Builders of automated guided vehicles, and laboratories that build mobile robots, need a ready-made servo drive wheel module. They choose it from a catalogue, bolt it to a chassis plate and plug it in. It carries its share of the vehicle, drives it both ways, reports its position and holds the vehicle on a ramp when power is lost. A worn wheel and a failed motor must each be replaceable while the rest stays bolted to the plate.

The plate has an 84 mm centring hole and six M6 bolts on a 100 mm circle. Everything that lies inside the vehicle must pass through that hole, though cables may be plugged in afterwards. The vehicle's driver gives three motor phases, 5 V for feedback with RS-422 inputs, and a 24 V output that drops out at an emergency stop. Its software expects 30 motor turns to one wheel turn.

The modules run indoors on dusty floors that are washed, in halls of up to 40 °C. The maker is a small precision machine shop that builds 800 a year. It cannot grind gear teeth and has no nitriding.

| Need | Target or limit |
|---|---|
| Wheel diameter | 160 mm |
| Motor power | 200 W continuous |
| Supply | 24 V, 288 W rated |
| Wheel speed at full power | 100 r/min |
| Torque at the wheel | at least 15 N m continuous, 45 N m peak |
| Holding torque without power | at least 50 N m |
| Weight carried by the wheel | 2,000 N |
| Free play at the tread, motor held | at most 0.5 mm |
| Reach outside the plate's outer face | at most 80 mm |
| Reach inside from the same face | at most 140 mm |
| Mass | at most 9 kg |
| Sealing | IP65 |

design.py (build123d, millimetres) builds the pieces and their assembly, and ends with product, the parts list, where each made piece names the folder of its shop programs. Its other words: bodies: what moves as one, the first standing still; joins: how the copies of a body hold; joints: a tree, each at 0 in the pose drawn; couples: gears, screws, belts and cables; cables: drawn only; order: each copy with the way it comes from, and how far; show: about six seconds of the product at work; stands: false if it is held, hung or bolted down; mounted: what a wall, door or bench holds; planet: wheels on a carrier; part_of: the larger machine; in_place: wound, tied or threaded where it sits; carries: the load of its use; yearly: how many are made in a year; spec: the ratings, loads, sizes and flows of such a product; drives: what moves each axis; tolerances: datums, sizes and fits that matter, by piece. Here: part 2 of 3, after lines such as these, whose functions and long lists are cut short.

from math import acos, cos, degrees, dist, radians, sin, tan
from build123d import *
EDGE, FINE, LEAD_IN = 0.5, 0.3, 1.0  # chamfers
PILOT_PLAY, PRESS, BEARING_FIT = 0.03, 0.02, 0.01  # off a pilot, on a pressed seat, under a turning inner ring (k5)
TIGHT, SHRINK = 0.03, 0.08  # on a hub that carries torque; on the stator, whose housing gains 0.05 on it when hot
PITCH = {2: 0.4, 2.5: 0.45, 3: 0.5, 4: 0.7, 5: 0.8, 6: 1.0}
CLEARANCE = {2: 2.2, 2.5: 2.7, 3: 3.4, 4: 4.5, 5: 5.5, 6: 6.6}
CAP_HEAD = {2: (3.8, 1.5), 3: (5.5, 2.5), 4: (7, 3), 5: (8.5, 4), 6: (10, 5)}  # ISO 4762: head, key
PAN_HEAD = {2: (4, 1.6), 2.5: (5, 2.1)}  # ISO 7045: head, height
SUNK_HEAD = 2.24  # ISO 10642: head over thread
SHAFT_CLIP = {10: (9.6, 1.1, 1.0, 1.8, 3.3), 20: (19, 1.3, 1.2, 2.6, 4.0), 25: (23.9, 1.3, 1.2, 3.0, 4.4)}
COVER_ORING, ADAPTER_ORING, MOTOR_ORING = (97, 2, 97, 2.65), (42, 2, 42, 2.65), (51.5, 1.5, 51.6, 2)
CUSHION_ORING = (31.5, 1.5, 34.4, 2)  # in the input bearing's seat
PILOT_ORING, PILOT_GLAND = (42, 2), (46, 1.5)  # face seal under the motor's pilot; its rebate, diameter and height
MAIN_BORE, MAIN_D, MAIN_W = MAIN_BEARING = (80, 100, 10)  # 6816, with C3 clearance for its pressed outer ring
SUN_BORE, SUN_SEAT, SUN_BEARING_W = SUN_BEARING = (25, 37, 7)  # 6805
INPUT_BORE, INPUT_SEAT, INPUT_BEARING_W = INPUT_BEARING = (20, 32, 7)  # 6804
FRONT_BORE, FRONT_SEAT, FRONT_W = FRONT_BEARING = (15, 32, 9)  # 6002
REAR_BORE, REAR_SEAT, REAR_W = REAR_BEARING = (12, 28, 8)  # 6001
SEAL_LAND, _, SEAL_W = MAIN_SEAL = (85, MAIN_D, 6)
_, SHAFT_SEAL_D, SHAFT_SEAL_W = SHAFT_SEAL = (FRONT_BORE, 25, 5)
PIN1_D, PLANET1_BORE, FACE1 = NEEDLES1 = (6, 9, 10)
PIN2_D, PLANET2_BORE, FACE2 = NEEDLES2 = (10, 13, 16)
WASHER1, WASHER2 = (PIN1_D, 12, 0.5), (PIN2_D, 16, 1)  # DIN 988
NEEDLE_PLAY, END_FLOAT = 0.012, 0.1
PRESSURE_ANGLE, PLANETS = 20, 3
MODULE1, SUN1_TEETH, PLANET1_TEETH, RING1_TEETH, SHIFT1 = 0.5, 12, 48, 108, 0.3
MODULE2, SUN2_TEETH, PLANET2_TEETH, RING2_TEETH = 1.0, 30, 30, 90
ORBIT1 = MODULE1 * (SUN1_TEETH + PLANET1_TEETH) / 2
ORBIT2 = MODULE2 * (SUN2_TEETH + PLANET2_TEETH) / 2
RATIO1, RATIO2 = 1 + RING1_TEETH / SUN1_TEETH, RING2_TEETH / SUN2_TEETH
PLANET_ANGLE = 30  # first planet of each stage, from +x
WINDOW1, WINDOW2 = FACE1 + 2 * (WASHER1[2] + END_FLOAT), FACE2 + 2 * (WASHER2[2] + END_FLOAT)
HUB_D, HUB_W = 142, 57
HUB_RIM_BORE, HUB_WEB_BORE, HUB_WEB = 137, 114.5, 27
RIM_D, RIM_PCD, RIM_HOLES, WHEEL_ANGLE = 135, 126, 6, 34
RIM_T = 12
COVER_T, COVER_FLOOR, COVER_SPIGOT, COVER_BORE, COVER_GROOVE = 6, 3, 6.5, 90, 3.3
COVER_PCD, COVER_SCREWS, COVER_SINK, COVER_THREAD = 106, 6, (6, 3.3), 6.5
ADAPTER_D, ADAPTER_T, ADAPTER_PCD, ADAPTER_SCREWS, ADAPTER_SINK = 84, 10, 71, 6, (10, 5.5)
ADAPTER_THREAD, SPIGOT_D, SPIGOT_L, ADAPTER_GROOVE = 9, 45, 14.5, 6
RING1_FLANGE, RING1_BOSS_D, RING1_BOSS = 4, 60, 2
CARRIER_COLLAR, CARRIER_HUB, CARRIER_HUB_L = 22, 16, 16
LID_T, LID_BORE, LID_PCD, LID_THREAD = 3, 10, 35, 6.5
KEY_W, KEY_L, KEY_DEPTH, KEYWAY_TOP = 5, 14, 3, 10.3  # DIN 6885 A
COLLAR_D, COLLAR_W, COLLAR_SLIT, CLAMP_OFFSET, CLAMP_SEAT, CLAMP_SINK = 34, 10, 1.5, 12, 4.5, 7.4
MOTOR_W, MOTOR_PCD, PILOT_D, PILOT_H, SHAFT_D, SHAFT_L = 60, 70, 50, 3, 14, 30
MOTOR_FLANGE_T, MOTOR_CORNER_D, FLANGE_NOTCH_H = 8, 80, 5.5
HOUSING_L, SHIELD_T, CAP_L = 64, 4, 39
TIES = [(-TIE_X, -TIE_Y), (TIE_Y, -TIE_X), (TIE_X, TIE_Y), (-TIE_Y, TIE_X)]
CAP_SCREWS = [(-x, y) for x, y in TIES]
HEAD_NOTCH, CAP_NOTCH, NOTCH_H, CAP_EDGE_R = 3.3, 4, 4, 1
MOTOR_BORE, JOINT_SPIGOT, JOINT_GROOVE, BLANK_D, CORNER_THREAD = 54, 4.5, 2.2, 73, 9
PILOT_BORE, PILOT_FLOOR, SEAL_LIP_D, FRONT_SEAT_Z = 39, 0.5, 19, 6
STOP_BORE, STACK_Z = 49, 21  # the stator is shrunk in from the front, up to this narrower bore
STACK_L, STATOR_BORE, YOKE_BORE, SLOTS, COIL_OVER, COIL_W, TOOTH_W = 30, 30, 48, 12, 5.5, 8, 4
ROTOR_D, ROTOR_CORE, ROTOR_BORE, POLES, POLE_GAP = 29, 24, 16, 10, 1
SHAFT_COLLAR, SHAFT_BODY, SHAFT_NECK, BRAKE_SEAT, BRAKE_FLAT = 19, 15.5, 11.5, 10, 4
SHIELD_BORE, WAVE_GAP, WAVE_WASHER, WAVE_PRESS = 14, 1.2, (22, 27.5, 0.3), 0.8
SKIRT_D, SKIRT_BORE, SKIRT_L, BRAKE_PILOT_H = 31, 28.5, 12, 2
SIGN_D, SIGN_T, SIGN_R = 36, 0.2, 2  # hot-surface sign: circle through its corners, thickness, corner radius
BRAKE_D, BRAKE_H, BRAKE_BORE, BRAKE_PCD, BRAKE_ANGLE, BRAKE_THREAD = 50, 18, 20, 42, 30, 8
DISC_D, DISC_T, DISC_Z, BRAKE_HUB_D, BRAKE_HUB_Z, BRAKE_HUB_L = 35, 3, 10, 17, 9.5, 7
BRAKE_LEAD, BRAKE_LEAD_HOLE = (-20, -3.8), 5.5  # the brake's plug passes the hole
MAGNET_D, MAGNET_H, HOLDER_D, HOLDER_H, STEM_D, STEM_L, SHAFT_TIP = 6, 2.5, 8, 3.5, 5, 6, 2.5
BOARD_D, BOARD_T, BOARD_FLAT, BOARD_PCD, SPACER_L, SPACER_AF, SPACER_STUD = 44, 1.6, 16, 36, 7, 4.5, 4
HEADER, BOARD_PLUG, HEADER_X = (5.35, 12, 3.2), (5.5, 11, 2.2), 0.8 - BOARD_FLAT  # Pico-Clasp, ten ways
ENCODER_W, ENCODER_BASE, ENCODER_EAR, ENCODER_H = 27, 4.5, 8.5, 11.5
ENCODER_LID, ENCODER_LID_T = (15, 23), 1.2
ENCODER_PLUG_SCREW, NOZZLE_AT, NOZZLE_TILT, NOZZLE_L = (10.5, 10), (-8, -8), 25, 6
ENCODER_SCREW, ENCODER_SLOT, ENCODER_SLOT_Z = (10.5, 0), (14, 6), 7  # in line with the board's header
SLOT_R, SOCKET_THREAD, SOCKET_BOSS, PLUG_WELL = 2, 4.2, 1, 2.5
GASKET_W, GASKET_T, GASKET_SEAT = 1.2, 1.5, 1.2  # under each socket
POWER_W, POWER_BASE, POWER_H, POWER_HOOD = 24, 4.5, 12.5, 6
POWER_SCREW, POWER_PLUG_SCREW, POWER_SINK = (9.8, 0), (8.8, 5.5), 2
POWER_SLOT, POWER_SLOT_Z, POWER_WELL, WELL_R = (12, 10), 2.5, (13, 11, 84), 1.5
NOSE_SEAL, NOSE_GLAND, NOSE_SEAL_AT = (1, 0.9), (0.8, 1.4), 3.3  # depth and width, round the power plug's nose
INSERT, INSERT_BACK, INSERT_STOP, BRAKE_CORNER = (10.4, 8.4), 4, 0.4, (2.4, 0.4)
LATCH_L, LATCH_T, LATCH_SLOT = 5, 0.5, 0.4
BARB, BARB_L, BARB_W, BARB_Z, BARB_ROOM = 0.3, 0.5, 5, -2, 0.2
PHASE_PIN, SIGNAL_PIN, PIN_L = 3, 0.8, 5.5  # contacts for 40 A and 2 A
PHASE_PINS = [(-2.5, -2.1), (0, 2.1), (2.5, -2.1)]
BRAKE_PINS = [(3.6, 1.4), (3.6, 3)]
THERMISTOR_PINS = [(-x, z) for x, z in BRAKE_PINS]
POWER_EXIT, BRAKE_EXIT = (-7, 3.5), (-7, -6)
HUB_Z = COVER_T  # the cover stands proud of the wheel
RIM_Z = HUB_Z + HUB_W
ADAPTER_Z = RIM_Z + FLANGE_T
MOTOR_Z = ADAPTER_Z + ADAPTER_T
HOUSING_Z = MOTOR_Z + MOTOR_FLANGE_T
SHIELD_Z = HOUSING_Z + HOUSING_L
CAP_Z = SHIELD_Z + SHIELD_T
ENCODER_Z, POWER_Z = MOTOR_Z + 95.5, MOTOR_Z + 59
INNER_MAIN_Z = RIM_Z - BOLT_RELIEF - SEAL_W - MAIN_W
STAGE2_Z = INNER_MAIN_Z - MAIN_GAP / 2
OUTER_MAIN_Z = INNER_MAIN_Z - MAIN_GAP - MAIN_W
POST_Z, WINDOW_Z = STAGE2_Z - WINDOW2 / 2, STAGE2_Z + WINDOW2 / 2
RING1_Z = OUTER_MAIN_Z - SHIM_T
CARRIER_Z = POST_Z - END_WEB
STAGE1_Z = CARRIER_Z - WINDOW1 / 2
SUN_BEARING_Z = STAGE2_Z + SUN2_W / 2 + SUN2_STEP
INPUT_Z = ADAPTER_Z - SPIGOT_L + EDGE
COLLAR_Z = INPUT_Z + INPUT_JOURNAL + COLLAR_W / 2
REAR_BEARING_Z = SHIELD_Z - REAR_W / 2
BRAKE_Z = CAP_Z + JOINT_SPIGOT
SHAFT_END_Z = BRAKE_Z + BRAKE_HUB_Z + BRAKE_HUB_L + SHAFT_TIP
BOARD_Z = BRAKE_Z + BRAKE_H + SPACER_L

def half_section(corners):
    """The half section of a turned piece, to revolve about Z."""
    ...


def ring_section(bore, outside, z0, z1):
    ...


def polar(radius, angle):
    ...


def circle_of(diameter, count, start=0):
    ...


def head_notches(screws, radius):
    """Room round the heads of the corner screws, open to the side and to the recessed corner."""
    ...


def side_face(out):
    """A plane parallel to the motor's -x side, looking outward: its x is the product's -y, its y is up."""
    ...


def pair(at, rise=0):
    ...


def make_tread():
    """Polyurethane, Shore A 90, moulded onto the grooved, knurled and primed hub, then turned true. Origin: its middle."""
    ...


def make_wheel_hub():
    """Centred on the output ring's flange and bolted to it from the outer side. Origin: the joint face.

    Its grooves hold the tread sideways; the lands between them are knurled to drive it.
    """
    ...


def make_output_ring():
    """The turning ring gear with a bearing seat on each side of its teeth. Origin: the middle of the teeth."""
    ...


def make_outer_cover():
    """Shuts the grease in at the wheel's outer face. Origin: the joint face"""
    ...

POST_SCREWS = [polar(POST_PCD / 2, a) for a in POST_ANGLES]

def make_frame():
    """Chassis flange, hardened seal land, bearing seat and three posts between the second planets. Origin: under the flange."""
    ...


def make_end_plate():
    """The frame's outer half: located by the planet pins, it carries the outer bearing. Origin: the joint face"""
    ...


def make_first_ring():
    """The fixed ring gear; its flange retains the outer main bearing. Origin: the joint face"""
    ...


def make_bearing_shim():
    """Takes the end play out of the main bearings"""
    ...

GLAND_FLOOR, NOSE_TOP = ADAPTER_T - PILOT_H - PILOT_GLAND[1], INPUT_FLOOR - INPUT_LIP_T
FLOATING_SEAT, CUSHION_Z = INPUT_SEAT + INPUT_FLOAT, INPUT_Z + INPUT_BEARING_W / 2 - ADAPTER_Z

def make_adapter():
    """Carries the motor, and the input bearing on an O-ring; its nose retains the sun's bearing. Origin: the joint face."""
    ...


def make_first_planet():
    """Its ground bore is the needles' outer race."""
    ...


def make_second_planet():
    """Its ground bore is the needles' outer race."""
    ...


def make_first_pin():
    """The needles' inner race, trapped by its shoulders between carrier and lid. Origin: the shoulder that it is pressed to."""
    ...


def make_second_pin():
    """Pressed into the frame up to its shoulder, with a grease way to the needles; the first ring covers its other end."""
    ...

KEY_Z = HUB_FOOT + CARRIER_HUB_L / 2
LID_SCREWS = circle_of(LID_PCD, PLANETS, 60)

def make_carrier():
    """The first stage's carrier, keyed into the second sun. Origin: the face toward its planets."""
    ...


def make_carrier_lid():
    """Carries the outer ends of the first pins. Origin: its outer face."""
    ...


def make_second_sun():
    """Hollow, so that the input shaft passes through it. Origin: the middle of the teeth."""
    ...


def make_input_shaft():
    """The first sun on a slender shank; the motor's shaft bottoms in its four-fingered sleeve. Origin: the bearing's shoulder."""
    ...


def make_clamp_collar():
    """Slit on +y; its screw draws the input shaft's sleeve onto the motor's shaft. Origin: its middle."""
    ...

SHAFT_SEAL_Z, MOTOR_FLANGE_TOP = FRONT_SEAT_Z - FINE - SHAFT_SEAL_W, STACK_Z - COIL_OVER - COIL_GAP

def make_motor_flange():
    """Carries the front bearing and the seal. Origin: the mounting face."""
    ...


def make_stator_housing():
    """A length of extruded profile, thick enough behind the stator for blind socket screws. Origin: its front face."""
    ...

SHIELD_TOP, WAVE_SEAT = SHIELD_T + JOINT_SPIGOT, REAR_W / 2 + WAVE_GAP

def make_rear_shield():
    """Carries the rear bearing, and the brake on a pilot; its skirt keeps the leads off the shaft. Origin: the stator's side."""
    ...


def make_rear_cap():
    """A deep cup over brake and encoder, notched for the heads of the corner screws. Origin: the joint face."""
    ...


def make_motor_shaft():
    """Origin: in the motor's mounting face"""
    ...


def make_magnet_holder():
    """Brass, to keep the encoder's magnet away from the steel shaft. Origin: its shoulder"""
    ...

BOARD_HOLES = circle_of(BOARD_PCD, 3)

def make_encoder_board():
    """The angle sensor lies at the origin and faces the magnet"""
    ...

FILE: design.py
# ================================================================ bought units
def make_stator():
    """Twelve wound teeth in a laminated yoke. Origin: the front of the stack"""
    shoe, coil_in, coil_out = STATOR_BORE / 2 + 1, STATOR_BORE / 2 + 1.5, YOKE_BORE / 2 - 1
    with BuildPart() as stator:
        with BuildSketch():
            Circle((MOTOR_BORE + SHRINK) / 2)
            Circle(YOKE_BORE / 2, mode=Mode.SUBTRACT)
            Circle(shoe)
            with PolarLocations((YOKE_BORE + STATOR_BORE) / 4, SLOTS):
                Rectangle((YOKE_BORE - STATOR_BORE) / 2 + 1, TOOTH_W)
            with PolarLocations(shoe, SLOTS, 180 / SLOTS):
                Rectangle(4, 1.5, mode=Mode.SUBTRACT)
            Circle(STATOR_BORE / 2, mode=Mode.SUBTRACT)
        extrude(amount=STACK_L)
        with BuildPart(mode=Mode.PRIVATE) as coil:
            with BuildSketch(Plane.YZ.offset(coil_in)):
                with Locations((0, STACK_L / 2)):
                    RectangleRounded(COIL_W, STACK_L + 2 * COIL_OVER, 1.5)
            extrude(amount=coil_out - coil_in)
        with PolarLocations(0, SLOTS):
            add(coil.part)
    return stator.part


def make_rotor():
    """Ten magnets on a laminated core. Origin: its front face"""
    with BuildPart() as rotor:
        revolve(half_section([(ROTOR_BORE, 0, EDGE), (ROTOR_D, 0), (ROTOR_D, STACK_L), (ROTOR_BORE, STACK_L)]), Axis.Z)
        with PolarLocations(ROTOR_CORE / 2, POLES):
            Box(ROTOR_D - ROTOR_CORE, POLE_GAP, STACK_L, align=(Align.MIN, Align.CENTER, Align.MIN), mode=Mode.SUBTRACT)
    return rotor.part


def make_brake():
    """Coil, springs, armature and pressure plate of the holding brake. Origin: its mounting face"""
    with BuildPart() as brake:
        revolve(half_section([(BRAKE_BORE, 0, EDGE), (BRAKE_D, 0, EDGE), (BRAKE_D, BRAKE_H, FINE), (BRAKE_BORE, BRAKE_H)]), Axis.Z)
        with BuildSketch(Plane.XY.offset(DISC_Z - 2 * END_FLOAT)):
            Circle(BRAKE_D / 2)
            with PolarLocations(BRAKE_PCD / 2, 3, BRAKE_ANGLE):
                Circle(2.8, mode=Mode.SUBTRACT)
        extrude(amount=DISC_T + 4 * END_FLOAT, mode=Mode.SUBTRACT)
        with PolarLocations(BRAKE_PCD / 2, 3, BRAKE_ANGLE):
            Hole(CLEARANCE[3] / 2)
        with Locations((0, 0, BRAKE_H)), Locations(*BOARD_HOLES):
            Hole(2.5 / 2, SPACER_STUD + 1)
    return brake.part


def make_brake_disc():
    """The friction disc on its hub, with a D-shaped bore"""
    with BuildPart() as disc:
        revolve(ring_section(0, BRAKE_HUB_D, BRAKE_HUB_Z, BRAKE_HUB_Z + BRAKE_HUB_L), Axis.Z)
        revolve(ring_section(0, DISC_D, DISC_Z, DISC_Z + DISC_T), Axis.Z)
        revolve(half_section([(0, BRAKE_HUB_Z), (BRAKE_SEAT + 2 * EDGE, BRAKE_HUB_Z), (BRAKE_SEAT, BRAKE_HUB_Z + EDGE),
                              (0, BRAKE_HUB_Z + EDGE)]), Axis.Z, mode=Mode.SUBTRACT)
        with BuildSketch():
            Circle(BRAKE_SEAT / 2)
            with Locations((BRAKE_FLAT + PILOT_PLAY, 0)):
                Rectangle(BRAKE_SEAT, BRAKE_SEAT, align=(Align.MIN, Align.CENTER), mode=Mode.SUBTRACT)
        extrude(amount=BRAKE_H, mode=Mode.SUBTRACT)
    return disc.part


def make_hot_sign():
    """Warns hands off the motor's case. Origin: its glued face"""
    with BuildPart() as sign:
        with BuildSketch() as triangle:
            Polygon(*circle_of(SIGN_D, 3, 90), align=None)
            fillet(triangle.vertices(), SIGN_R)
        extrude(amount=SIGN_T)
    return sign.part


def window(slot, rise, more):
    """A window in the motor's side, widened all round."""
    with BuildSketch(side_face(0)) as opening:
        with Locations((0, rise)):
            RectangleRounded(slot[0] + 2 * more, slot[1] + 2 * more, SLOT_R + more)
    return opening.sketch


def make_gasket(slot, rise):
    """Round a window in the motor's side, drawn free; its seat in the socket squeezes it by a fifth"""
    with BuildPart() as gasket:
        extrude(window(slot, rise, FINE + GASKET_W), GASKET_T)
        extrude(window(slot, rise, FINE), GASKET_T, mode=Mode.SUBTRACT)
    return gasket.part


def make_encoder_socket():
    """Origin: the middle of its face on the motor."""
    with BuildPart() as socket:
        with BuildSketch(side_face(0)) as base:
            Rectangle(ENCODER_W, ENCODER_W)
            fillet(base.vertices().group_by(Axis.Y)[0], 5)
            fillet(base.vertices().group_by(Axis.Y)[-1], 1)
        extrude(amount=ENCODER_BASE)
        chamfer(socket.edges().group_by(Axis.X)[0], FINE)
        extrude(window(ENCODER_SLOT, ENCODER_SLOT_Z, 2 * FINE + GASKET_W), GASKET_SEAT, mode=Mode.SUBTRACT)
        extrude(window(ENCODER_SLOT, ENCODER_SLOT_Z, -0.1), GASKET_SEAT)
        extrude(window(ENCODER_SLOT, ENCODER_SLOT_Z, -0.1), -SOCKET_BOSS)
        with BuildSketch(side_face(ENCODER_BASE)):  # keyed well for the plug
            Trapezoid(13, 11, 80)
        extrude(amount=-PLUG_WELL, mode=Mode.SUBTRACT)
        with Locations(side_face(ENCODER_BASE)):
            with Locations(*pair(ENCODER_SCREW)):
                CounterBoreHole(CLEARANCE[2] / 2, 2.2, 2)
            with Locations(*pair(ENCODER_PLUG_SCREW)):
                Hole(2 / 2)
    return socket.part


NOZZLE = Plane(Pos(NOZZLE_AT[0], 0, NOZZLE_AT[1]) * Rot(0, 180 + NOZZLE_TILT, 0))


def make_encoder_plug():
    """Origin: as its socket's."""
    with BuildPart() as plug:
        with BuildSketch(side_face(ENCODER_BASE)) as hood:
            Rectangle(ENCODER_W, ENCODER_W)
            fillet(hood.vertices().group_by(Axis.Y)[0], 5)
            fillet(hood.vertices().group_by(Axis.Y)[-1], 1)
        extrude(amount=ENCODER_H - ENCODER_BASE)
        chamfer(plug.edges().group_by(Axis.X)[0] + plug.edges().group_by(Axis.X)[-1], FINE)
        with BuildSketch(side_face(ENCODER_EAR)):
            add(head_notches(pair(ENCODER_PLUG_SCREW), 2.6))
        extrude(amount=ENCODER_H, mode=Mode.SUBTRACT)
        with BuildSketch(side_face(ENCODER_H)):  # the raised lid over its contacts
            RectangleRounded(*ENCODER_LID, 1)
        extrude(amount=ENCODER_LID_T)
        with BuildSketch(NOZZLE):
            Circle(4)
        extrude(amount=NOZZLE_L)
        with BuildSketch(side_face(ENCODER_BASE)):
            Trapezoid(12.8, 10.8, 80)
        extrude(amount=END_FLOAT - PLUG_WELL)
        with Locations(side_face(ENCODER_EAR)), Locations(*pair(ENCODER_PLUG_SCREW)):
            Hole(CLEARANCE[2] / 2)
    return plug.part


def insert_face(out):
    """Parallel to the motor's side, about the middle of the power window."""
    return Plane(Pos(0, 0, POWER_SLOT_Z) * side_face(out).location)


def insert_outline(out, more=0):
    """The two plugs together; rounder below than above, so that they go in one way only."""
    with BuildSketch(insert_face(out)) as outline:
        Rectangle(INSERT[0] + 2 * more, INSERT[1] + 2 * more)
        fillet(outline.vertices().group_by(Axis.Y)[0], 2 + more)
        fillet(outline.vertices().group_by(Axis.Y)[-1], 1 + more)
    return outline.sketch


def well_outline(out, more=0):
    """The power socket's keyed well, widened all round."""
    with BuildSketch(insert_face(out)) as outline:
        Trapezoid(*POWER_WELL)
        fillet(outline.vertices(), WELL_R)
        if more:
            offset(amount=more)
    return outline.sketch


def make_nose_seal(depth, width):
    """Shuts the well, which is open to the motor's inside; drawn free, the well squeezes it by a fifth"""
    out, floor = NOSE_SEAL_AT - width / 2, -NOSE_GLAND[0]
    with BuildPart() as seal:
        extrude(well_outline(out, floor + depth), width)
        extrude(well_outline(out, floor), width, mode=Mode.SUBTRACT)
    return seal.part


WELL_FLOOR = POWER_BASE - PLUG_WELL


def make_power_socket():
    """Origin: on the motor's face, between its screws."""
    with BuildPart() as socket:
        with BuildSketch(side_face(0)):
            with Locations((0, POWER_HOOD / 2)):
                RectangleRounded(POWER_W, POWER_W - POWER_HOOD, 1)
        extrude(amount=POWER_BASE)
        extrude(window(POWER_SLOT, POWER_SLOT_Z, 2 * FINE + GASKET_W), GASKET_SEAT, mode=Mode.SUBTRACT)
        extrude(window(POWER_SLOT, POWER_SLOT_Z, -0.1), GASKET_SEAT)
        extrude(window(POWER_SLOT, POWER_SLOT_Z, -0.1), -SOCKET_BOSS)
        extrude(well_outline(POWER_BASE), -PLUG_WELL, mode=Mode.SUBTRACT)
        chamfer(socket.faces().sort_by(Axis.X)[0].inner_wires()[0].edges(), FINE)
        extrude(insert_outline(0, PILOT_PLAY), WELL_FLOOR, both=True, mode=Mode.SUBTRACT)
        extrude(insert_outline(WELL_FLOOR, BARB + PILOT_PLAY), -BARB_L - BARB_ROOM, mode=Mode.SUBTRACT)
        with Locations(side_face(POWER_BASE)):
            with Locations(*pair(POWER_SCREW)):
                Hole(CLEARANCE[2.5] / 2)
            with Locations(*pair(POWER_PLUG_SCREW)):
                Hole(2 / 2)
    return socket.part


def make_lead_plug(corner, *contacts):
    """The brake's plug is one corner of the outline, and the winding's the rest. Origin: as the power socket's"""
    side, crest = INSERT[0] / 2, BARB_L - WELL_FLOOR
    with BuildPart() as plug:
        extrude(insert_outline(-SOCKET_BOSS), WELL_FLOOR + SOCKET_BOSS)
        extrude(insert_outline(-INSERT_BACK, INSERT_STOP), INSERT_BACK - SOCKET_BOSS)
        with BuildSketch(insert_face(WELL_FLOOR)):  # frees a springy latch on each side
            with Locations(*pair((side, 0))):
                Rectangle(2 * (LATCH_T + LATCH_SLOT), POWER_SLOT[1])
            with Locations(*pair((side - LATCH_T / 2, 0))):
                Rectangle(LATCH_T, POWER_SLOT[1], mode=Mode.SUBTRACT)
        extrude(amount=-LATCH_L, mode=Mode.SUBTRACT)
        with BuildSketch(Plane.XY.offset(POWER_SLOT_Z + BARB_Z)):  # the latches' barbs
            Polygon((-WELL_FLOOR, side), (crest, side), (crest, side + BARB), align=None)
            mirror(about=Plane.XZ)
        extrude(amount=BARB_W, dir=(0, 0, 1))
        with BuildSketch(insert_face(0)), Locations(BRAKE_CORNER):
            Rectangle(*INSERT, align=Align.MIN)
        extrude(amount=INSERT_BACK, both=True, mode=corner)
        with BuildSketch(insert_face(WELL_FLOOR)):
            for diameter, places in contacts:
                with Locations(*places):
                    Circle(diameter / 2)
        extrude(amount=PIN_L)
    return plug.part


def make_winding_plug():
    return make_lead_plug(Mode.SUBTRACT, (PHASE_PIN, PHASE_PINS), (SIGNAL_PIN, THERMISTOR_PINS))


def make_brake_plug():
    return make_lead_plug(Mode.INTERSECT, (SIGNAL_PIN, BRAKE_PINS))


def make_power_plug():
    """Origin: as its socket's."""
    half = POWER_W / 2
    with BuildPart() as plug:
        with BuildSketch(Plane.XZ):
            Polygon((-POWER_BASE, half), (-POWER_BASE - 3, half), (-POWER_H, half - 3.5), (-POWER_H, 2 - half),
                    (2 - POWER_H, -half), (-EDGE, -half), (-EDGE, POWER_HOOD - half - 0.2),
                    (-POWER_BASE, POWER_HOOD - half - 0.2), align=None)
        extrude(amount=half, both=True)
        chamfer(plug.edges().group_by(Axis.Y)[0] + plug.edges().group_by(Axis.Y)[-1], EDGE)
        with BuildSketch(side_face(POWER_BASE)):  # bays over the socket's screws
            with Locations(*pair((POWER_SCREW[0] + 3, POWER_SCREW[1]))):
                SlotCenterToCenter(6, 5.6)
        extrude(amount=POWER_H, mode=Mode.SUBTRACT)
        extrude(well_outline(POWER_BASE, -END_FLOAT), END_FLOAT - PLUG_WELL)
        add(make_nose_seal(*NOSE_GLAND), mode=Mode.SUBTRACT)  # the seal's groove
        with BuildSketch(insert_face(WELL_FLOOR)):  # its contacts
            with Locations(*PHASE_PINS):
                Circle(PHASE_PIN / 2)
            with Locations(*BRAKE_PINS, *THERMISTOR_PINS):
                Circle(SIGNAL_PIN / 2)
        extrude(amount=PIN_L + EDGE, mode=Mode.SUBTRACT)
        with Locations(side_face(POWER_H)), Locations(*pair(POWER_PLUG_SCREW)):
            CounterBoreHole(CLEARANCE[2] / 2, 2.2, POWER_SINK)
    return plug.part


def make_board_header():
    """Origin: on the board, in the middle of its mouth"""
    with BuildPart() as header:
        Box(*HEADER, align=(Align.MIN, Align.CENTER, Align.MAX))
        with Locations((0, 0, -HEADER[2] / 2)):
            Box(2 * (HEADER[0] - 1), BOARD_PLUG[1] - 2 * PRESS, BOARD_PLUG[2], mode=Mode.SUBTRACT)
    return header.part


def make_board_plug():
    """Origin: as its header's"""
    with BuildPart() as plug:
        with Locations((HEADER[0] - 1, 0, -HEADER[2] / 2)):
            Box(*BOARD_PLUG, align=(Align.MAX, Align.CENTER, Align.CENTER))
    return plug.part


# ================================================================ standard parts
def ball_track(bore, outside, width, play=0.0):
    """The ring that a bearing's balls sweep."""
    with BuildSketch(Plane.XZ) as track:
        with Locations(((bore + outside) / 4, width / 2)):
            Circle(0.14 * (outside - bore) + play)
    return track.sketch


def make_inner_ring(bore, outside, width):
    land = bore + 0.32 * (outside - bore)
    with BuildPart() as ring:
        revolve(half_section([(bore, 0, FINE), (land, 0), (land, width), (bore, width, FINE)]), Axis.Z)
        revolve(ball_track(bore, outside, width, 0.02), Axis.Z, mode=Mode.SUBTRACT)
    return ring.part


def make_outer_ring(bore, outside, width):
    """With its balls and its shields, which lie below the faces."""
    shield, land = (bore + share * (outside - bore) for share in (0.36, 0.72))
    with BuildPart() as ring:
        revolve(half_section([(shield, FINE), (land, FINE), (land, 0), (outside, 0, FINE), (outside, width, FINE),
                              (land, width), (land, width - FINE), (shield, width - FINE)]), Axis.Z)
        revolve(ball_track(bore, outside, width), Axis.Z)
    return ring.part


def make_needle_cage(bore, outside, width):
    """With its needles out against the planet's race."""
    with BuildPart() as cage:
        revolve(ring_section(bore + NEEDLE_PLAY, outside + NEEDLE_PLAY, -width / 2, width / 2), Axis.Z)
    return cage.part


def make_washer(bore, outside, thickness):
    with BuildPart() as washer:
        revolve(ring_section(bore + 0.1, outside, 0, thickness), Axis.Z)
    return washer.part


def make_lip_seal(shaft, outside, width, dust_lip=False):
    """Open toward the grease, at z = 0; the lip is drawn 0.2 into its shaft, and a dust lip just touches it."""
    lip = shaft - 0.4
    back = [(shaft, width), (shaft, width - FINE), (shaft + 1, width - 1)] if dust_lip else [(shaft + 1, width)]
    with BuildPart() as seal:
        revolve(half_section([(outside - 2.4, 0), (outside, 0, FINE), (outside, width, FINE), *back,
                              (shaft + 1, 2.6), (lip, 1.6), (lip, 1.3), (shaft + 1, 0.6), (shaft + 3, 0.6),
                              (shaft + 3, width - 1.4), (outside - 2.4, width - 1.4)]), Axis.Z)
    return seal.part


def make_oring(bore, cord, *_):
    with BuildPart() as oring:
        Torus((bore + cord) / 2, cord / 2)
    return oring.part


def make_circlip(groove, _, thickness, width, lug):
    """As seated in its groove."""
    seat, eye = groove / 2, (groove + lug) / 2
    with BuildPart() as clip:
        with BuildSketch():
            Circle(seat + width)
            Circle(seat, mode=Mode.SUBTRACT)
            eyes = [((eye**2 - y**2) ** 0.5, y) for y in (-0.7 * lug, 0.7 * lug)]
            with Locations(*eyes):
                Circle(0.48 * lug)
                Circle(0.2 * lug, mode=Mode.SUBTRACT)
            Rectangle(groove, 0.5 * lug, align=(Align.MIN, Align.CENTER), mode=Mode.SUBTRACT)
        extrude(amount=thickness)
    return clip.part


def make_wave_washer():
    """Three waves, drawn at their free height; pressed into their gap they give 34 N."""
    bore, outside, strip = WAVE_WASHER
    swing = (WAVE_GAP + WAVE_PRESS - strip) / 2
    with BuildPart() as washer:
        with BuildLine(mode=Mode.PRIVATE) as rims:
            for d in (bore, outside):
                Spline(*[(*polar(d / 2, a), swing * cos(radians(3 * a)) - strip / 2) for a in range(0, 360, 15)], periodic=True)
        extrude(Face.make_surface_from_curves(*rims.edges()), strip, dir=(0, 0, 1))
    return washer.part


def make_key():
    with BuildPart() as key:
        with BuildSketch(Plane.YZ):
            SlotOverall(KEY_L, KEY_W, rotation=90)
        extrude(amount=KEY_W)
    return key.part


def make_magnet():
    with BuildPart() as magnet:
        revolve(half_section([(0, 0), (MAGNET_D, 0, 0.2), (MAGNET_D, MAGNET_H, 0.2), (0, MAGNET_H)]), Axis.Z)
    return magnet.part


def make_spacer():
    with BuildPart() as spacer:
        with BuildSketch():
            RegularPolygon(SPACER_AF / 2, 6, major_radius=False)
        extrude(amount=SPACER_L)
        revolve(half_section([(0, -SPACER_STUD), (2.5, -SPACER_STUD, FINE), (2.5, 0), (0, 0)]), Axis.Z)
        with Locations((0, 0, SPACER_L)):
            Hole(2.5 / 2, SPACER_L - 2)
    return spacer.part


def hex_socket(key, z):
    with BuildSketch(Plane.XY.offset(z)) as socket:
        RegularPolygon(key / 2, 6, major_radius=False)
    return socket.sketch


def shank(size, length):
    return [(0, -length), (size, -length, 0.12 * size), (size, 0)]


def make_cap_screw(size, length):
    head, key = CAP_HEAD[size]
    with BuildPart() as screw:
        revolve(half_section([*shank(size, length), (head, 0), (head, size, 0.1 * size), (0, size)]), Axis.Z)
        extrude(hex_socket(key, size), -0.55 * size, mode=Mode.SUBTRACT)
    return screw.part


def make_sunk_screw(size, length):
    head = SUNK_HEAD * size
    with BuildPart() as screw:
        revolve(half_section([(0, -length), (size, -length, 0.1 * size), (size, (size - head) / 2), (head, 0), (0, 0)]), Axis.Z)
        extrude(hex_socket(2, 0), -1.3, mode=Mode.SUBTRACT)
    return screw.part


def make_pan_screw(size, length):
    head, height = PAN_HEAD[size]
    with BuildPart() as screw:
        revolve(half_section([*shank(size, length), (head, 0), (head, height), (0, height)]), Axis.Z)
        fillet(screw.edges().sort_by(Axis.Z)[-1], height / 2)
        with Locations((0, 0, height)), PolarLocations(0, 2, angular_range=180):
            Box(head / 2, head / 8, height, mode=Mode.SUBTRACT)
    return screw.part


# ================================================================ places
def at(z, turn=0):
    return Location((0, 0, z), (0, 0, turn))


def upright(points, z):
    return [Location((x, y, z)) for x, y in points]


def inverted(points, z):
    return [Location((x, y, z), (180, 0, 0)) for x, y in points]


def sideways(screw, z, out):
    return [side_face(MOTOR_W / 2 + out).location * Location(place) for place in pair(screw, z)]


def in_mesh(orbit, teeth, z):
    """Planets with a gap toward the sun and toward the ring."""
    return [Location((*polar(orbit, a), z), (0, 0, a + 180 / teeth)) for a in range(PLANET_ANGLE, 360, 360 // PLANETS)]


def radial(orbit, z):
    """Pins with their cross holes on the radius, where the needles carry no load."""
    return [Location((*polar(orbit, a), z), (0, 0, a)) for a in range(PLANET_ANGLE, 360, 360 // PLANETS)]


ORBITS1, ORBITS2 = circle_of(2 * ORBIT1, PLANETS, PLANET_ANGLE), circle_of(2 * ORBIT2, PLANETS, PLANET_ANGLE)
LID_Z = CARRIER_Z - WINDOW1 - LID_T
GASKET_X = (GASKET_T - GASKET_SEAT - MOTOR_W) / 2
JOINT_RINGS = [HOUSING_Z + JOINT_GROOVE, SHIELD_Z - JOINT_GROOVE, CAP_Z + JOINT_GROOVE]

if __name__ == "__main__":
    main_inner, main_outer = make_inner_ring(*MAIN_BEARING), make_outer_ring(*MAIN_BEARING)
    planet1, planet2, pin1, pin2 = make_first_planet(), make_second_planet(), make_first_pin(), make_second_pin()
    needles1, needles2 = make_needle_cage(*NEEDLES1), make_needle_cage(*NEEDLES2)
    washer1, washer2, motor_oring, spacer = make_washer(*WASHER1), make_washer(*WASHER2), make_oring(*MOTOR_ORING), make_spacer()
    m6x35, m5x25, m5x12, m4x16 = make_cap_screw(6, 35), make_cap_screw(5, 25), make_cap_screw(5, 12), make_cap_screw(4, 16)
    m3x8, m3x10, m3x25, m3x45 = (make_cap_screw(3, length) for length in (8, 10, 25, 45))
    m2x6, m2x8, m2x10 = (make_pan_screw(2, length) for length in (6, 8, 10))
    sunk_m3x8, m25x6, m25x8 = make_sunk_screw(3, 8), make_pan_screw(2.5, 6), make_pan_screw(2.5, 8)
    assembly = Compound(children=[
        at(RIM_Z) * make_frame(),  # Frame-1
        at(POST_Z) * make_end_plate(),  # End plate-1
        at(RING1_Z) * make_first_ring(),  # First ring-1
        at(RING1_Z) * make_bearing_shim(),  # Bearing shim-1
        *[place * m5x25 for place in inverted(POST_SCREWS, RING1_Z - RING1_FLANGE)],  # Frame screw
        *[at(z) * main_inner for z in (INNER_MAIN_Z, OUTER_MAIN_Z)],  # Main bearing inner
        *[at(z) * main_outer for z in (INNER_MAIN_Z, OUTER_MAIN_Z)],  # Main bearing outer
        at(INNER_MAIN_Z + MAIN_W) * make_lip_seal(*MAIN_SEAL, dust_lip=True),  # Main seal-1
        at(STAGE2_Z, WHEEL_ANGLE) * make_output_ring(),  # Output ring-1
        at(COVER_T, WHEEL_ANGLE) * make_outer_cover(),  # Outer cover-1
        at(COVER_T + COVER_GROOVE) * make_oring(*COVER_ORING),  # Cover O-ring-1
        *[place * m3x8 for place in inverted(circle_of(COVER_PCD, COVER_SCREWS, WHEEL_ANGLE), COVER_SINK[1])],  # Cover screw
        at(RIM_Z - RIM_T, WHEEL_ANGLE) * make_wheel_hub(),  # Wheel hub-1
        at(HUB_Z + HUB_W / 2) * make_tread(),  # Tread-1
        *[place * m6x35 for place in inverted(circle_of(RIM_PCD, RIM_HOLES, WHEEL_ANGLE), RIM_Z - RIM_T - HUB_WEB)],  # Wheel screw
        *[place * pin2 for place in radial(ORBIT2, CARRIER_Z)],  # Second pin
        *[place * planet2 for place in in_mesh(ORBIT2, PLANET2_TEETH, STAGE2_Z)],  # Second planet
        *[place * needles2 for place in upright(ORBITS2, STAGE2_Z)],  # Second needle cage
        *[place * washer2 for z in (WINDOW_Z - WASHER2[2], POST_Z) for place in upright(ORBITS2, z)],  # Second thrust washer
        at(STAGE2_Z, PLANET_ANGLE) * make_second_sun(),  # Second sun-1
        at(SUN_BEARING_Z) * make_inner_ring(*SUN_BEARING),  # Sun bearing inner-1
        at(SUN_BEARING_Z) * make_outer_ring(*SUN_BEARING),  # Sun bearing outer-1
        at(SUN_BEARING_Z + SUN_BEARING_W) * make_circlip(*SHAFT_CLIP[SUN_BORE]),  # Sun circlip-1
        at(CARRIER_Z, PLANET_ANGLE) * make_carrier(),  # Carrier-1
        at(CARRIER_Z + KEY_Z, PLANET_ANGLE) * Pos(CARRIER_HUB / 2 - KEY_DEPTH, 0, 0) * make_key(),  # Key-1
        at(LID_Z, PLANET_ANGLE) * make_carrier_lid(),  # Carrier lid-1
        *[at(0, PLANET_ANGLE) * place * sunk_m3x8 for place in inverted(LID_SCREWS, LID_Z)],  # Lid screw
        *[place * pin1 for place in upright(ORBITS1, CARRIER_Z)],  # First pin

        *[place * planet1 for place in in_mesh(ORBIT1, PLANET1_TEETH, STAGE1_Z)],  # First planet
        *[place * needles1 for place in upright(ORBITS1, STAGE1_Z)],  # First needle cage
        *[place * washer1 for z in (CARRIER_Z - WASHER1[2], LID_Z + LID_T) for place in upright(ORBITS1, z)],  # First thrust washer
        at(INPUT_Z) * make_input_shaft(),  # Input shaft-1
        at(INPUT_Z) * make_inner_ring(*INPUT_BEARING),  # Input bearing inner-1
        at(INPUT_Z) * make_outer_ring(*INPUT_BEARING),  # Input bearing outer-1
        at(INPUT_Z + INPUT_BEARING_W) * make_circlip(*SHAFT_CLIP[INPUT_BORE]),  # Input circlip-1
        at(COLLAR_Z) * make_clamp_collar(),  # Clamp collar-1
        at(COLLAR_Z) * Location((CLAMP_SEAT, CLAMP_OFFSET, 0), (0, 90, 0)) * make_cap_screw(4, 12),  # Clamp screw-1
        at(ADAPTER_Z) * make_adapter(),  # Adapter-1
        at(ADAPTER_Z - ADAPTER_GROOVE) * make_oring(*ADAPTER_ORING),  # Adapter O-ring-1
        at(ADAPTER_Z + CUSHION_Z) * make_oring(*CUSHION_ORING),  # Cushion O-ring-1
        *[place * m5x12 for place in upright(circle_of(ADAPTER_PCD, ADAPTER_SCREWS), MOTOR_Z - ADAPTER_SINK[1])],  # Adapter screw
        at(ADAPTER_Z + GLAND_FLOOR + PILOT_GLAND[1] / 2) * make_oring(*PILOT_ORING),  # Pilot O-ring-1
        at(MOTOR_Z) * make_motor_flange(),  # Motor flange-1
        at(HOUSING_Z) * make_stator_housing(),  # Stator housing-1
        *[place * m4x16 for place in upright(circle_of(MOTOR_PCD, 4, 45), HOUSING_Z)],  # Motor screw
        at(MOTOR_Z + SHAFT_SEAL_Z) * make_lip_seal(*SHAFT_SEAL),  # Shaft seal-1
        at(MOTOR_Z + FRONT_SEAT_Z) * make_inner_ring(*FRONT_BEARING),  # Front bearing inner-1
        at(MOTOR_Z + FRONT_SEAT_Z) * make_outer_ring(*FRONT_BEARING),  # Front bearing outer-1
        at(MOTOR_Z) * make_motor_shaft(),  # Motor shaft-1
        at(MOTOR_Z + STACK_Z) * make_rotor(),  # Rotor-1
        at(MOTOR_Z + STACK_Z) * make_stator(),  # Stator-1
        at(REAR_BEARING_Z) * make_inner_ring(*REAR_BEARING),  # Rear bearing inner-1
        at(REAR_BEARING_Z) * make_outer_ring(*REAR_BEARING),  # Rear bearing outer-1
        at(SHIELD_Z + WAVE_SEAT - WAVE_GAP / 2) * make_wave_washer(),  # Wave washer-1
        at(SHIELD_Z) * make_rear_shield(),  # Rear shield-1
        *[at(z) * motor_oring for z in JOINT_RINGS],  # Motor O-ring
        *[place * m3x10 for place in inverted(TIES, MOTOR_Z + FLANGE_NOTCH_H) + upright(TIES, CAP_Z)],  # Housing screw
        at(BRAKE_Z) * make_brake(),  # Brake-1
        at(BRAKE_Z) * make_brake_disc(),  # Brake disc-1
        at(SHAFT_END_Z - SHAFT_TIP) * make_circlip(*SHAFT_CLIP[BRAKE_SEAT]),  # Brake circlip-1
        *[place * m3x25 for place in upright(circle_of(BRAKE_PCD, 3, BRAKE_ANGLE), BRAKE_Z + BRAKE_H)],  # Brake screw
        at(SHAFT_END_Z) * make_magnet_holder(),  # Magnet holder-1
        at(SHAFT_END_Z + HOLDER_H - MAGNET_H) * make_magnet(),  # Encoder magnet-1
        *[place * spacer for place in upright(BOARD_HOLES, BRAKE_Z + BRAKE_H)],  # Board spacer
        Location((0, 0, BOARD_Z + BOARD_T), (180, 0, 0)) * make_encoder_board(),  # Encoder board-1
        Location((HEADER_X, 0, BOARD_Z)) * make_board_header(),  # Board header-1
        Location((HEADER_X, 0, BOARD_Z)) * make_board_plug(),  # Board plug-1
        *[place * m25x6 for place in upright(BOARD_HOLES, BOARD_Z + BOARD_T)],  # Board screw
        at(CAP_Z) * make_rear_cap(),  # Rear cap-1
        at(CAP_Z + CAP_L) * make_hot_sign(),  # Hot sign-1
        *[place * m3x45 for place in upright(CAP_SCREWS, CAP_Z + CAP_L - NOTCH_H)],  # Cap screw
        Location((GASKET_X, 0, ENCODER_Z)) * make_gasket(ENCODER_SLOT, ENCODER_SLOT_Z),  # Encoder gasket-1
        Location((GASKET_X, 0, POWER_Z)) * make_gasket(POWER_SLOT, POWER_SLOT_Z),  # Power gasket-1
        Location((-MOTOR_W / 2, 0, ENCODER_Z)) * make_encoder_socket(),  # Encoder socket-1
        Location((-MOTOR_W / 2, 0, ENCODER_Z)) * make_encoder_plug(),  # Encoder plug-1
        *[place * m2x6 for place in sideways(ENCODER_SCREW, ENCODER_Z, ENCODER_BASE - 2)],  # Encoder socket screw
        *[place * m2x8 for place in sideways(ENCODER_PLUG_SCREW, ENCODER_Z, ENCODER_EAR)],  # Encoder plug screw
        Location((-MOTOR_W / 2, 0, POWER_Z)) * make_power_socket(),  # Power socket-1
        Location((-MOTOR_W / 2, 0, POWER_Z)) * make_winding_plug(),  # Winding plug-1
        Location((-MOTOR_W / 2, 0, POWER_Z)) * make_brake_plug(),  # Brake plug-1
        Location((-MOTOR_W / 2, 0, POWER_Z)) * make_power_plug(),  # Power plug-1
        Location((-MOTOR_W / 2, 0, POWER_Z)) * make_nose_seal(*NOSE_SEAL),  # Power plug seal-1
        *[place * m25x8 for place in sideways(POWER_SCREW, POWER_Z, POWER_BASE)],  # Power socket screw
        *[place * m2x10 for place in sideways(POWER_PLUG_SCREW, POWER_Z, POWER_H - POWER_SINK)],  # Power plug screw
    ])


# ================================================================ the product
RATED_NM, PEAK_NM, BRAKE_NM, MOTOR_RPM = 0.637, 1.9, 2, 3000
EFFICIENCY, WHEEL_LOAD = 0.9, 2000
RATIO = RATIO1 * RATIO2
UP, DOWN, LEFT, RIGHT = [0, 0, 1], [0, 0, -1], [-1, 0, 0], [1, 0, 0]
THREE = range(1, PLANETS + 1)
SIDE = -MOTOR_W / 2
COIL_TOP = MOTOR_Z + STACK_Z + STACK_L + COIL_OVER
INSERT_X, INSERT_Z = SIDE + INSERT_BACK, POWER_Z + POWER_SLOT_Z
PHASE_LEAD, RIBBON_X, RIBBON_Z = 2.7, HEADER_X + HEADER[0] - 1 - BOARD_PLUG[0], BOARD_Z - HEADER[2] / 2
RIBBON_T, RIBBON_BEND = 0.6, 1.9  # ten wires of AWG 30 in FEP
BRAKE_DROP_X, BRAKE_BEND, BRAKE_LOOP = -18.3, 3.2, SKIRT_D / 2 + 1


def copies(name, first, last=None):
    return [f"{name}-{k}" for k in (range(1, first + 1) if last is None else range(first, last + 1))]


def made(name, material, finish):
    return {name: {"folder": name.lower().replace(" ", "_"), "material": material, "finish": finish}}


def bought(name, what, **more):
    return {name: {"bought": what, **more}}


def bearing(name, what, **more):
    return {**bought(f"{name} inner", what, **more), **bought(f"{name} outer", what, **more)}


def thread(size, start, end, male=False):
    return {"male": male, "d": size, "pitch": PITCH[size], "from": list(start), "to": list(end)}


def put(what, way, travel):
    return {"put": [what] if isinstance(what, str) else what, "from": way, "travel": travel}


def rings(name, k=1):
    return [f"{name} inner-{k}", f"{name} outer-{k}"]


def hinge(name, on, point=(0, 0)):
    return {"name": name, "type": "hinge", "on": on, "moves": name, "at": [*point, STAGE2_Z], "axis": UP}


def cable(d, finish, *points):
    return {"d": d, "finish": finish, "through": [["frame", list(point), list(way)] for point, way in points]}


def winding_lead(d, finish, pin, side, radius, angle):
    """From the coils at that angle from -x, round the shield's skirt on that side and out to a pin of the winding's plug."""
    y, z = -pin[0], INSERT_Z + pin[1]
    arc = [(angle, COIL_TOP + d / 4), *[(45, z)] * (angle > 60)]
    points = [((*polar(radius, 180 - side * a), height), (*polar(1, 180 - side * (a - 90)), 0)) for a, height in arc]
    return cable(d, finish, *points, ((INSERT_X, y, z), LEFT))


def brake_lead(finish, pin, offset):
    """From the brake's coil down through the shield, in a loop of slack beside the skirt, and out to a pin of the brake's plug."""
    y, z, bend, outer = -pin[0], INSERT_Z + pin[1], BRAKE_BEND, BRAKE_LOOP + 2 * BRAKE_BEND
    x, drop, mouth = BRAKE_DROP_X, BRAKE_LEAD[1] + offset, INSERT_X + 1
    loop = [((x, drop - bend), 270), (polar(BRAKE_LOOP, 245), 335), ((0, -BRAKE_LOOP), 0), ((bend, -BRAKE_LOOP - bend), 270),
            ((0, -outer), 180), (polar(outer, 225), 135), ((mouth + bend, y - bend), 90), ((mouth, y), 180)]  # with headings
    return cable(1, finish, ((x, drop, BRAKE_Z), DOWN), ((x, drop, z + bend), DOWN),
                 *[((*place, z), (*polar(1, heading), 0)) for place, heading in loop], ((INSERT_X, y, z), LEFT))


def encoder_ribbon():
    """From the board's plug round the board's edge, in one fold of slack under the cap's floor, and down to the socket."""
    bend, out = RIBBON_BEND, ENCODER_Z + ENCODER_SLOT_Z
    low, high, drop = RIBBON_Z + 2 * bend, RIBBON_Z + 4 * bend, RIBBON_X - 3 * bend
    way = [(RIBBON_X, RIBBON_Z, LEFT), (RIBBON_X - bend, RIBBON_Z + bend, UP), (RIBBON_X, low, RIGHT), (0, low, RIGHT),
           (bend, low + bend, UP), (0, high, LEFT), (drop + bend, high, LEFT), (drop, high - bend, DOWN),
           (drop, out + bend, DOWN), (drop - bend, out, LEFT), (SIDE + SOCKET_BOSS, out, LEFT)]
    return cable(RIBBON_T, "grey plastic", *[((x, 0, z), heading) for x, z, heading in way])


def outward(angle):
    """Downward, turned away from the motor by an angle."""
    return [-sin(radians(angle)), 0, -cos(radians(angle))]


MOTOR_SET = "frameless servo motor 54 x 30, 24 V 200 W 12 A 3000 rpm, class F, with thermistor and 2.5 mm2 ETFE leads"
BRAKE_UNIT = f"spring-applied holding brake 24 V 7 W, {BRAKE_NM} N m"
BLACK, GREY = "black paint", "#74767a steel"  # grey: phosphated
CONNECTOR = {"material": "PBT-GF30", "finish": "black plastic"}
RACE = {"material": "bearing steel 100Cr6", "finish": "steel"}
SPRING = {"material": "spring steel", "finish": "blackened steel", "flexible": True}

product = {
    "name": "Servo drive wheel module 200 W",
    "yearly": 800,
    "part_of": "automated guided vehicle",
    "stands": False,
    "mounted": ["Frame-1"],
    "pieces": {
        **made("Tread", "TPU", "#e6e3c8 plastic"),
        # Hub and output ring are zinc-nickel plated where exposed; seats, teeth, pilot and the face under the tread are masked
        **made("Wheel hub", "steel C45", "zinc steel"),
        **made("Output ring", "alloy steel 42CrMo4", "zinc steel"),  # both rings run tempered to 30 HRC, not nitrided
        **made("Outer cover", "aluminium 6061-T6", "aluminium"),
        **made("Frame", "steel C45", GREY),
        **made("End plate", "steel C45", "steel"),
        **made("First ring", "alloy steel 42CrMo4", "steel"),
        **made("Bearing shim", "stainless spring steel 301", "stainless steel"),  # one of a set, chosen at assembly
        **made("Adapter", "steel C45", GREY),
        # Suns and planets are hobbed and hardened, with backlash for the quench in place of ground teeth
        **made("First planet", "case-hardening steel 16MnCr5", "steel"),
        **made("Second planet", "case-hardening steel 16MnCr5", "steel"),
        **made("First pin", "bearing steel 100Cr6", "steel"),
        **made("Second pin", "bearing steel 100Cr6", "steel"),
        **made("Carrier", "alloy steel 42CrMo4", "steel"),
        **made("Carrier lid", "steel C45", "steel"),
        **made("Second sun", "case-hardening steel 16MnCr5", "steel"),
        **made("Input shaft", "case-hardening steel 16MnCr5", "steel"),
        **made("Clamp collar", "steel C45", "blackened steel"),
        **made("Motor flange", "aluminium 6061-T6", BLACK),
        **made("Stator housing", "aluminium 6063-T6", BLACK),
        **made("Rear shield", "aluminium 6061-T6", BLACK),
        **made("Rear cap", "aluminium 6061-T6", BLACK),
        **made("Motor shaft", "alloy steel 42CrMo4", "steel"),
        **made("Magnet holder", "brass C360", "brass"),
        **made("Encoder board", "FR4", "green plastic"),
        **bought("Stator", MOTOR_SET, material="electrical steel M270-35A", finish="copper", grams=360),
        **bought("Rotor", MOTOR_SET, material="electrical steel M270-35A", finish="steel", grams=100),
        **bought("Brake", BRAKE_UNIT, material="mild steel S235", finish="zinc steel", grams=180,
                 threads=[thread(2.5, (x, y, BRAKE_H), (x, y, BRAKE_H - SPACER_STUD - 1)) for x, y in BOARD_HOLES]),
        **bought("Brake disc", BRAKE_UNIT, material="mild steel S235", finish="blackened steel", grams=14),
        **bought("Encoder socket", "servo encoder socket, 10 pins, IP65", **CONNECTOR, grams=5,
                 threads=[thread(2, (-ENCODER_BASE, y, z), (0, y, z)) for y, z in pair(ENCODER_PLUG_SCREW)]),
        **bought("Encoder plug", "servo encoder plug, 10 pins, IP65, with cable grip", **CONNECTOR, grams=8),
        **bought("Power socket", "servo power socket, 3 x 40 A and 4 x 2 A, IP65", **CONNECTOR, grams=6,
                 threads=[thread(2, (-POWER_BASE, y, z), (0, y, z)) for y, z in pair(POWER_PLUG_SCREW)]),
        **bought("Power plug", "servo power plug, 3 x 40 A and 4 x 2 A, IP65, with cable grip", **CONNECTOR, grams=12),
        **bought("Winding plug", "keyed contact insert, 3 x 40 A and 2 x 2 A, crimped on the stator's leads", **CONNECTOR, grams=3),
        **bought("Brake plug", "keyed contact insert, 2 x 2 A, crimped on the brake's leads", **CONNECTOR, grams=0.3),
        **bought("Encoder gasket", "gasket of the encoder socket", material="silicone", finish="black rubber", grams=0.1),
        **bought("Power gasket", "gasket of the power socket", material="silicone", finish="black rubber", grams=0.1),
        **bought("Power plug seal", "seal of the power plug", material="silicone", finish="black rubber", grams=0.05),
        **bought("Hot sign", "hot-surface warning label ISO 7010-W017, polyester, 150 C", finish="yellow plastic", grams=0.1),
        **bought("Board header", "Molex Pico-Clasp header 202396-1007, 105 C", material="PA6", finish="white plastic", grams=0.4),
        **bought("Board plug", "Molex Pico-Clasp plug 501330-1000, 105 C", material="PA6", finish="white plastic", grams=0.2),
        **bought("Encoder magnet", "disc magnet 6 x 2.5, diametrically magnetised, NdFeB N35SH, 150 C", finish="chrome", grams=0.5),
        **bought("Board spacer", "hexagon spacer M2.5 x 7, male and female", material="brass C360", finish="brass", grams=1,
                 threads=[thread(2.5, (0, 0, 0), (0, 0, -SPACER_STUD), True), thread(2.5, (0, 0, SPACER_L), (0, 0, 2))]),
        **bought("Main bearing inner", "ball bearing 6816 C3, 80 x 100 x 10", **RACE, grams=55),
        **bought("Main bearing outer", "ball bearing 6816 C3, 80 x 100 x 10", **RACE, grams=95),
        **bearing("Sun bearing", "BEARING 6805"),
        **bearing("Input bearing", "BEARING 6804"),
        **bearing("Front bearing", "BEARING 6002"),
        **bearing("Rear bearing", "BEARING 6001"),
        **bought("First needle cage", "needle roller bearing K6x9x10", **RACE, grams=1.1),
        **bought("Second needle cage", "needle roller bearing K10x13x16", **RACE, grams=2.2),
        **bought("First thrust washer", "hardened thrust washer DIN 988 6x12x0.5", material="spring steel", finish="steel", grams=0.3),
        **bought("Second thrust washer", "hardened thrust washer DIN 988 10x16x1", material="spring steel", finish="steel", grams=1),
        **bought("Wave washer", "wave spring washer 22 x 27.5 x 0.3, free height 2", **SPRING, grams=0.5),
        **bought("Sun circlip", "circlip DIN 471 25x1.2", **SPRING, grams=1.9),
        **bought("Input circlip", "circlip DIN 471 20x1.2", **SPRING, grams=1.3),
        **bought("Brake circlip", "circlip DIN 471 10x1", **SPRING, grams=0.3),
        **bought("Key", "parallel key DIN 6885 A 5x5x14", material="steel C45", finish="steel", grams=2.5),
        # Both seals are grease seals without a garter spring; together they take 0.4 N m at the wheel
        **bought("Main seal", "radial shaft seal 85 x 100 x 6, springless, low friction, with dust lip", material="rubber NBR",
                 finish="black rubber", grams=20),
        **bought("Shaft seal", "radial shaft seal 15 x 25 x 5, springless, low friction", material="rubber FKM",
                 finish="black rubber", grams=3),
        **bought("Cover O-ring", "ORING 97x2"),
        **bought("Adapter O-ring", "ORING 42x2"),
        **bought("Pilot O-ring", "ORING 42x2"),
        **bought("Cushion O-ring", "ORING 31.5x1.5"),
        **bought("Motor O-ring", "ORING 51.5x1.5", material="rubber FKM"),
        # Every screw is set in medium thread locker, which the joins leave out
        **bought("Wheel screw", "ISO4762 M6x35"),
        **bought("Frame screw", "ISO4762 M5x25"),
        **bought("Adapter screw", "ISO4762 M5x12", finish="blackened steel"),
        **bought("Motor screw", "ISO4762 M4x16", finish="blackened steel"),
        **bought("Clamp screw", "ISO4762 M4x12", finish="blackened steel"),  # class 12.9, tightened to 4.5 N m
        **bought("Cover screw", "ISO4762 M3x8"),
        **bought("Lid screw", "ISO10642 M3x8"),
        **bought("Housing screw", "ISO4762 M3x10", finish="zinc steel"),
        **bought("Cap screw", "ISO4762 M3x45", finish="zinc steel"),
        **bought("Brake screw", "ISO4762 M3x25"),
        **bought("Board screw", "ISO7045 M2.5x6"),
        **bought("Encoder socket screw", "ISO7045 M2x6", finish="zinc steel"),
        **bought("Encoder plug screw", "ISO7045 M2x8", finish="zinc steel"),
        **bought("Power socket screw", "ISO7045 M2.5x8", finish="zinc steel"),
        **bought("Power plug screw", "ISO7045 M2x10", finish="zinc steel"),
    },
    # Balls go with their outer rings and needle cages with their planets, though both roll at a speed of their own
    # The brake's disc slides on its hub, and the thrust washers are free to creep round their pins
    "bodies": {
        "frame": ["Frame-1"],
        "wheel": ["Output ring-1", "Wheel hub-1", "Tread-1", "Outer cover-1", "Cover O-ring-1", "Main seal-1",
                  *copies("Main bearing outer", 2), *copies("Cover screw", COVER_SCREWS), *copies("Wheel screw", RIM_HOLES)],
        **{f"second planet {k}": [f"Second planet-{k}", f"Second needle cage-{k}"] for k in THREE},
        "carrier": ["Carrier-1", "Carrier lid-1", "Second sun-1", "Key-1", "Sun bearing inner-1", "Sun circlip-1",
                    *copies("First pin", PLANETS), *copies("Lid screw", PLANETS), *copies("First thrust washer", 2 * PLANETS)],
        **{f"first planet {k}": [f"First planet-{k}", f"First needle cage-{k}"] for k in THREE},
        "rotor": ["Motor shaft-1", "Rotor-1", "Front bearing inner-1", "Rear bearing inner-1", "Brake disc-1", "Brake circlip-1",
                  "Magnet holder-1", "Encoder magnet-1", "Input shaft-1", "Input bearing inner-1", "Input circlip-1",
                  "Clamp collar-1", "Clamp screw-1"],
    },
    "joins": [
        ["Tread-1", "Wheel hub-1", "overmould"],
        ["Main seal-1", "Output ring-1", "press"],
        *[[ring, "Output ring-1", "press"] for ring in copies("Main bearing outer", 2)],
        *[[f"Second pin-{k}", "Frame-1", "press"] for k in THREE],
        *[[f"First pin-{k}", "Carrier-1", "press"] for k in THREE],
        ["Second sun-1", "Carrier-1", "press"],
        ["Sun bearing inner-1", "Second sun-1", "press"],
        ["Input bearing inner-1", "Input shaft-1", "press"],
        ["Clamp collar-1", "Input shaft-1", "clamp"],
        ["Input shaft-1", "Motor shaft-1", "clamp"],
        ["Front bearing inner-1", "Motor shaft-1", "press"],
        ["Rear bearing inner-1", "Motor shaft-1", "press"],
        ["Rotor-1", "Motor shaft-1", "press"],
        ["Stator-1", "Stator housing-1", "press"],  # shrunk in, with the housing at 150 C
        ["Shaft seal-1", "Motor flange-1", "press"],
        ["Magnet holder-1", "Motor shaft-1", "glue"],  # holder and magnet are set in an epoxy for 150 C
        ["Encoder magnet-1", "Magnet holder-1", "glue"],
        ["Hot sign-1", "Rear cap-1", "glue"],
        ["Board header-1", "Encoder board-1", "solder"],
        ["Board plug-1", "Board header-1", "press"],
        ["Winding plug-1", "Power socket-1", "snap"],
        ["Brake plug-1", "Power socket-1", "snap"],
    ],
    "joints": [
        hinge("wheel", "frame"),
        *[hinge(f"second planet {k}", "frame", ORBITS2[k - 1]) for k in THREE],
        hinge("carrier", "frame"),
        *[hinge(f"first planet {k}", "carrier", ORBITS1[k - 1]) for k in THREE],
        hinge("rotor", "frame"),
    ],
    "couples": [
        *[{"follows": f"second planet {k}", "drive": "wheel", "ratio": RING2_TEETH / PLANET2_TEETH,
           "between": [f"Second planet-{k}", "Output ring-1"]} for k in THREE],
        {"follows": "carrier", "drive": "second planet 1", "ratio": -PLANET2_TEETH / SUN2_TEETH,
         "between": ["Second sun-1", "Second planet-1"]},
        *[{"follows": f"first planet {k}", "drive": "carrier", "ratio": -RING1_TEETH / PLANET1_TEETH,
           "between": [f"First planet-{k}", "First ring-1"], "planet": True} for k in THREE],
        {"follows": "rotor", "drive": "carrier", "ratio": RATIO1, "between": ["Input shaft-1", "First planet-1"], "planet": True},
    ],
    "drives": [{"joint": "wheel", "by": ["Stator-1", "Rotor-1"], "rated": round(RATED_NM * RATIO * EFFICIENCY, 1),
                "peak": round(PEAK_NM * RATIO * EFFICIENCY, 1), "speed": 6 * MOTOR_RPM / RATIO, "brake": True}],
    "carries": [{"on": ["Tread-1"], "newtons": WHEEL_LOAD, "way": [0, 1, 0]}],
    # Supply, all from the vehicle's servo driver, which holds the fuse and the emergency stop:
    #   24 V phases U, V, W, 12 A rated and 36 A peak: power cable (3 x 2.5 mm2), power plug and winding plug (3 mm contacts,
    #     40 A), three 2.5 mm2 leads, stator.
    #   24 V brake output, 0.3 A, cut by the stop: brake cable (4 x 0.5 mm2), power plug, brake plug, brake coil.
    #   Thermistor input: the brake cable's second pair, power plug, winding plug, thermistor in the winding.
    #   5 V, 0.2 A, and four RS-422 inputs: encoder cable (5 screened pairs), encoder plug and socket, board plug, encoder board.
    "cables": [
        cable(8, "black rubber", ((SIDE + POWER_EXIT[0], POWER_EXIT[1], POWER_Z - POWER_W / 2), DOWN),
              ((-44, 1.5, MOTOR_Z + 21), outward(32)), ((-69, -2, MOTOR_Z + 3), outward(80))),
        cable(4.5, "black rubber", ((SIDE + BRAKE_EXIT[0], BRAKE_EXIT[1], POWER_Z - POWER_W / 2), DOWN),
              ((-44, -6, MOTOR_Z + 29), outward(42)), ((-60, -6, MOTOR_Z + 21), outward(85))),
        cable(6.5, "black rubber", (tuple(NOZZLE.offset(NOZZLE_L).origin + (SIDE, 0, ENCODER_Z)), outward(NOZZLE_TILT)),
              ((-47, 0, MOTOR_Z + 62), outward(12)), ((-51.5, 1, MOTOR_Z + 42), outward(14)),
              ((-59, 3, MOTOR_Z + 20), outward(26))),
        winding_lead(PHASE_LEAD, "red plastic", PHASE_PINS[0], 1, 20.5, 60),
        winding_lead(PHASE_LEAD, "white plastic", PHASE_PINS[1], 1, 18, 120),
        winding_lead(PHASE_LEAD, "blue plastic", PHASE_PINS[2], -1, 20.5, 60),
        *[winding_lead(0.9, "yellow plastic", pin, 1, 22.5, angle) for pin, angle in zip(THERMISTOR_PINS, (90, 120))],
        brake_lead("orange plastic", BRAKE_PINS[0], 0.8),
        brake_lead("black plastic", BRAKE_PINS[1], -0.8),
        encoder_ribbon(),
    ],
    "order": [
        put("Frame-1", UP, 10),
        put(copies("Second pin", PLANETS), DOWN, 40),  # a peg in the press tool clocks each cross hole toward the wheel's axis
        {"group": "ring", "steps": [
            put("Output ring-1", UP, 10),
            put(rings("Main bearing"), UP, 25),
            put("Main seal-1", UP, 15)]},  # pressed until its case meets the bearing's outer ring
        put("@ring", DOWN, 50),
        put(copies("Second thrust washer", PLANETS), DOWN, 45),
        put(copies("Second needle cage", PLANETS), DOWN, 45),
        put(copies("Second planet", PLANETS), DOWN, 45),
        put(copies("Second thrust washer", 4, 6), DOWN, 30),
        put(rings("Main bearing", 2), DOWN, 25),
        put("End plate-1", DOWN, 25),
        {"group": "first stage", "steps": [
            put("Carrier-1", UP, 10),
            put(copies("First pin", PLANETS), DOWN, 25),
            put("Key-1", [*polar(1, PLANET_ANGLE), 0], 10),
            put("Second sun-1", UP, 25),
            put(copies("First thrust washer", PLANETS), DOWN, 20),
            put(copies("First needle cage", PLANETS), DOWN, 20),
            put(copies("First planet", PLANETS), DOWN, 20),
            put(copies("First thrust washer", 4, 6), DOWN, 10),
            put("Carrier lid-1", DOWN, 10),
            put(copies("Lid screw", PLANETS), DOWN, 15)]},
        put("@first stage", DOWN, 55),  # it slides in freely, and is turned until the sun finds its mesh
        put(rings("Sun bearing"), UP, 35),  # pressed on by its inner ring, with the carrier backed from below
        put("Sun circlip-1", UP, 25),
        put("Bearing shim-1", DOWN, 15),
        put("First ring-1", DOWN, 20),
        put(copies("Frame screw", len(POST_SCREWS)), DOWN, 35),
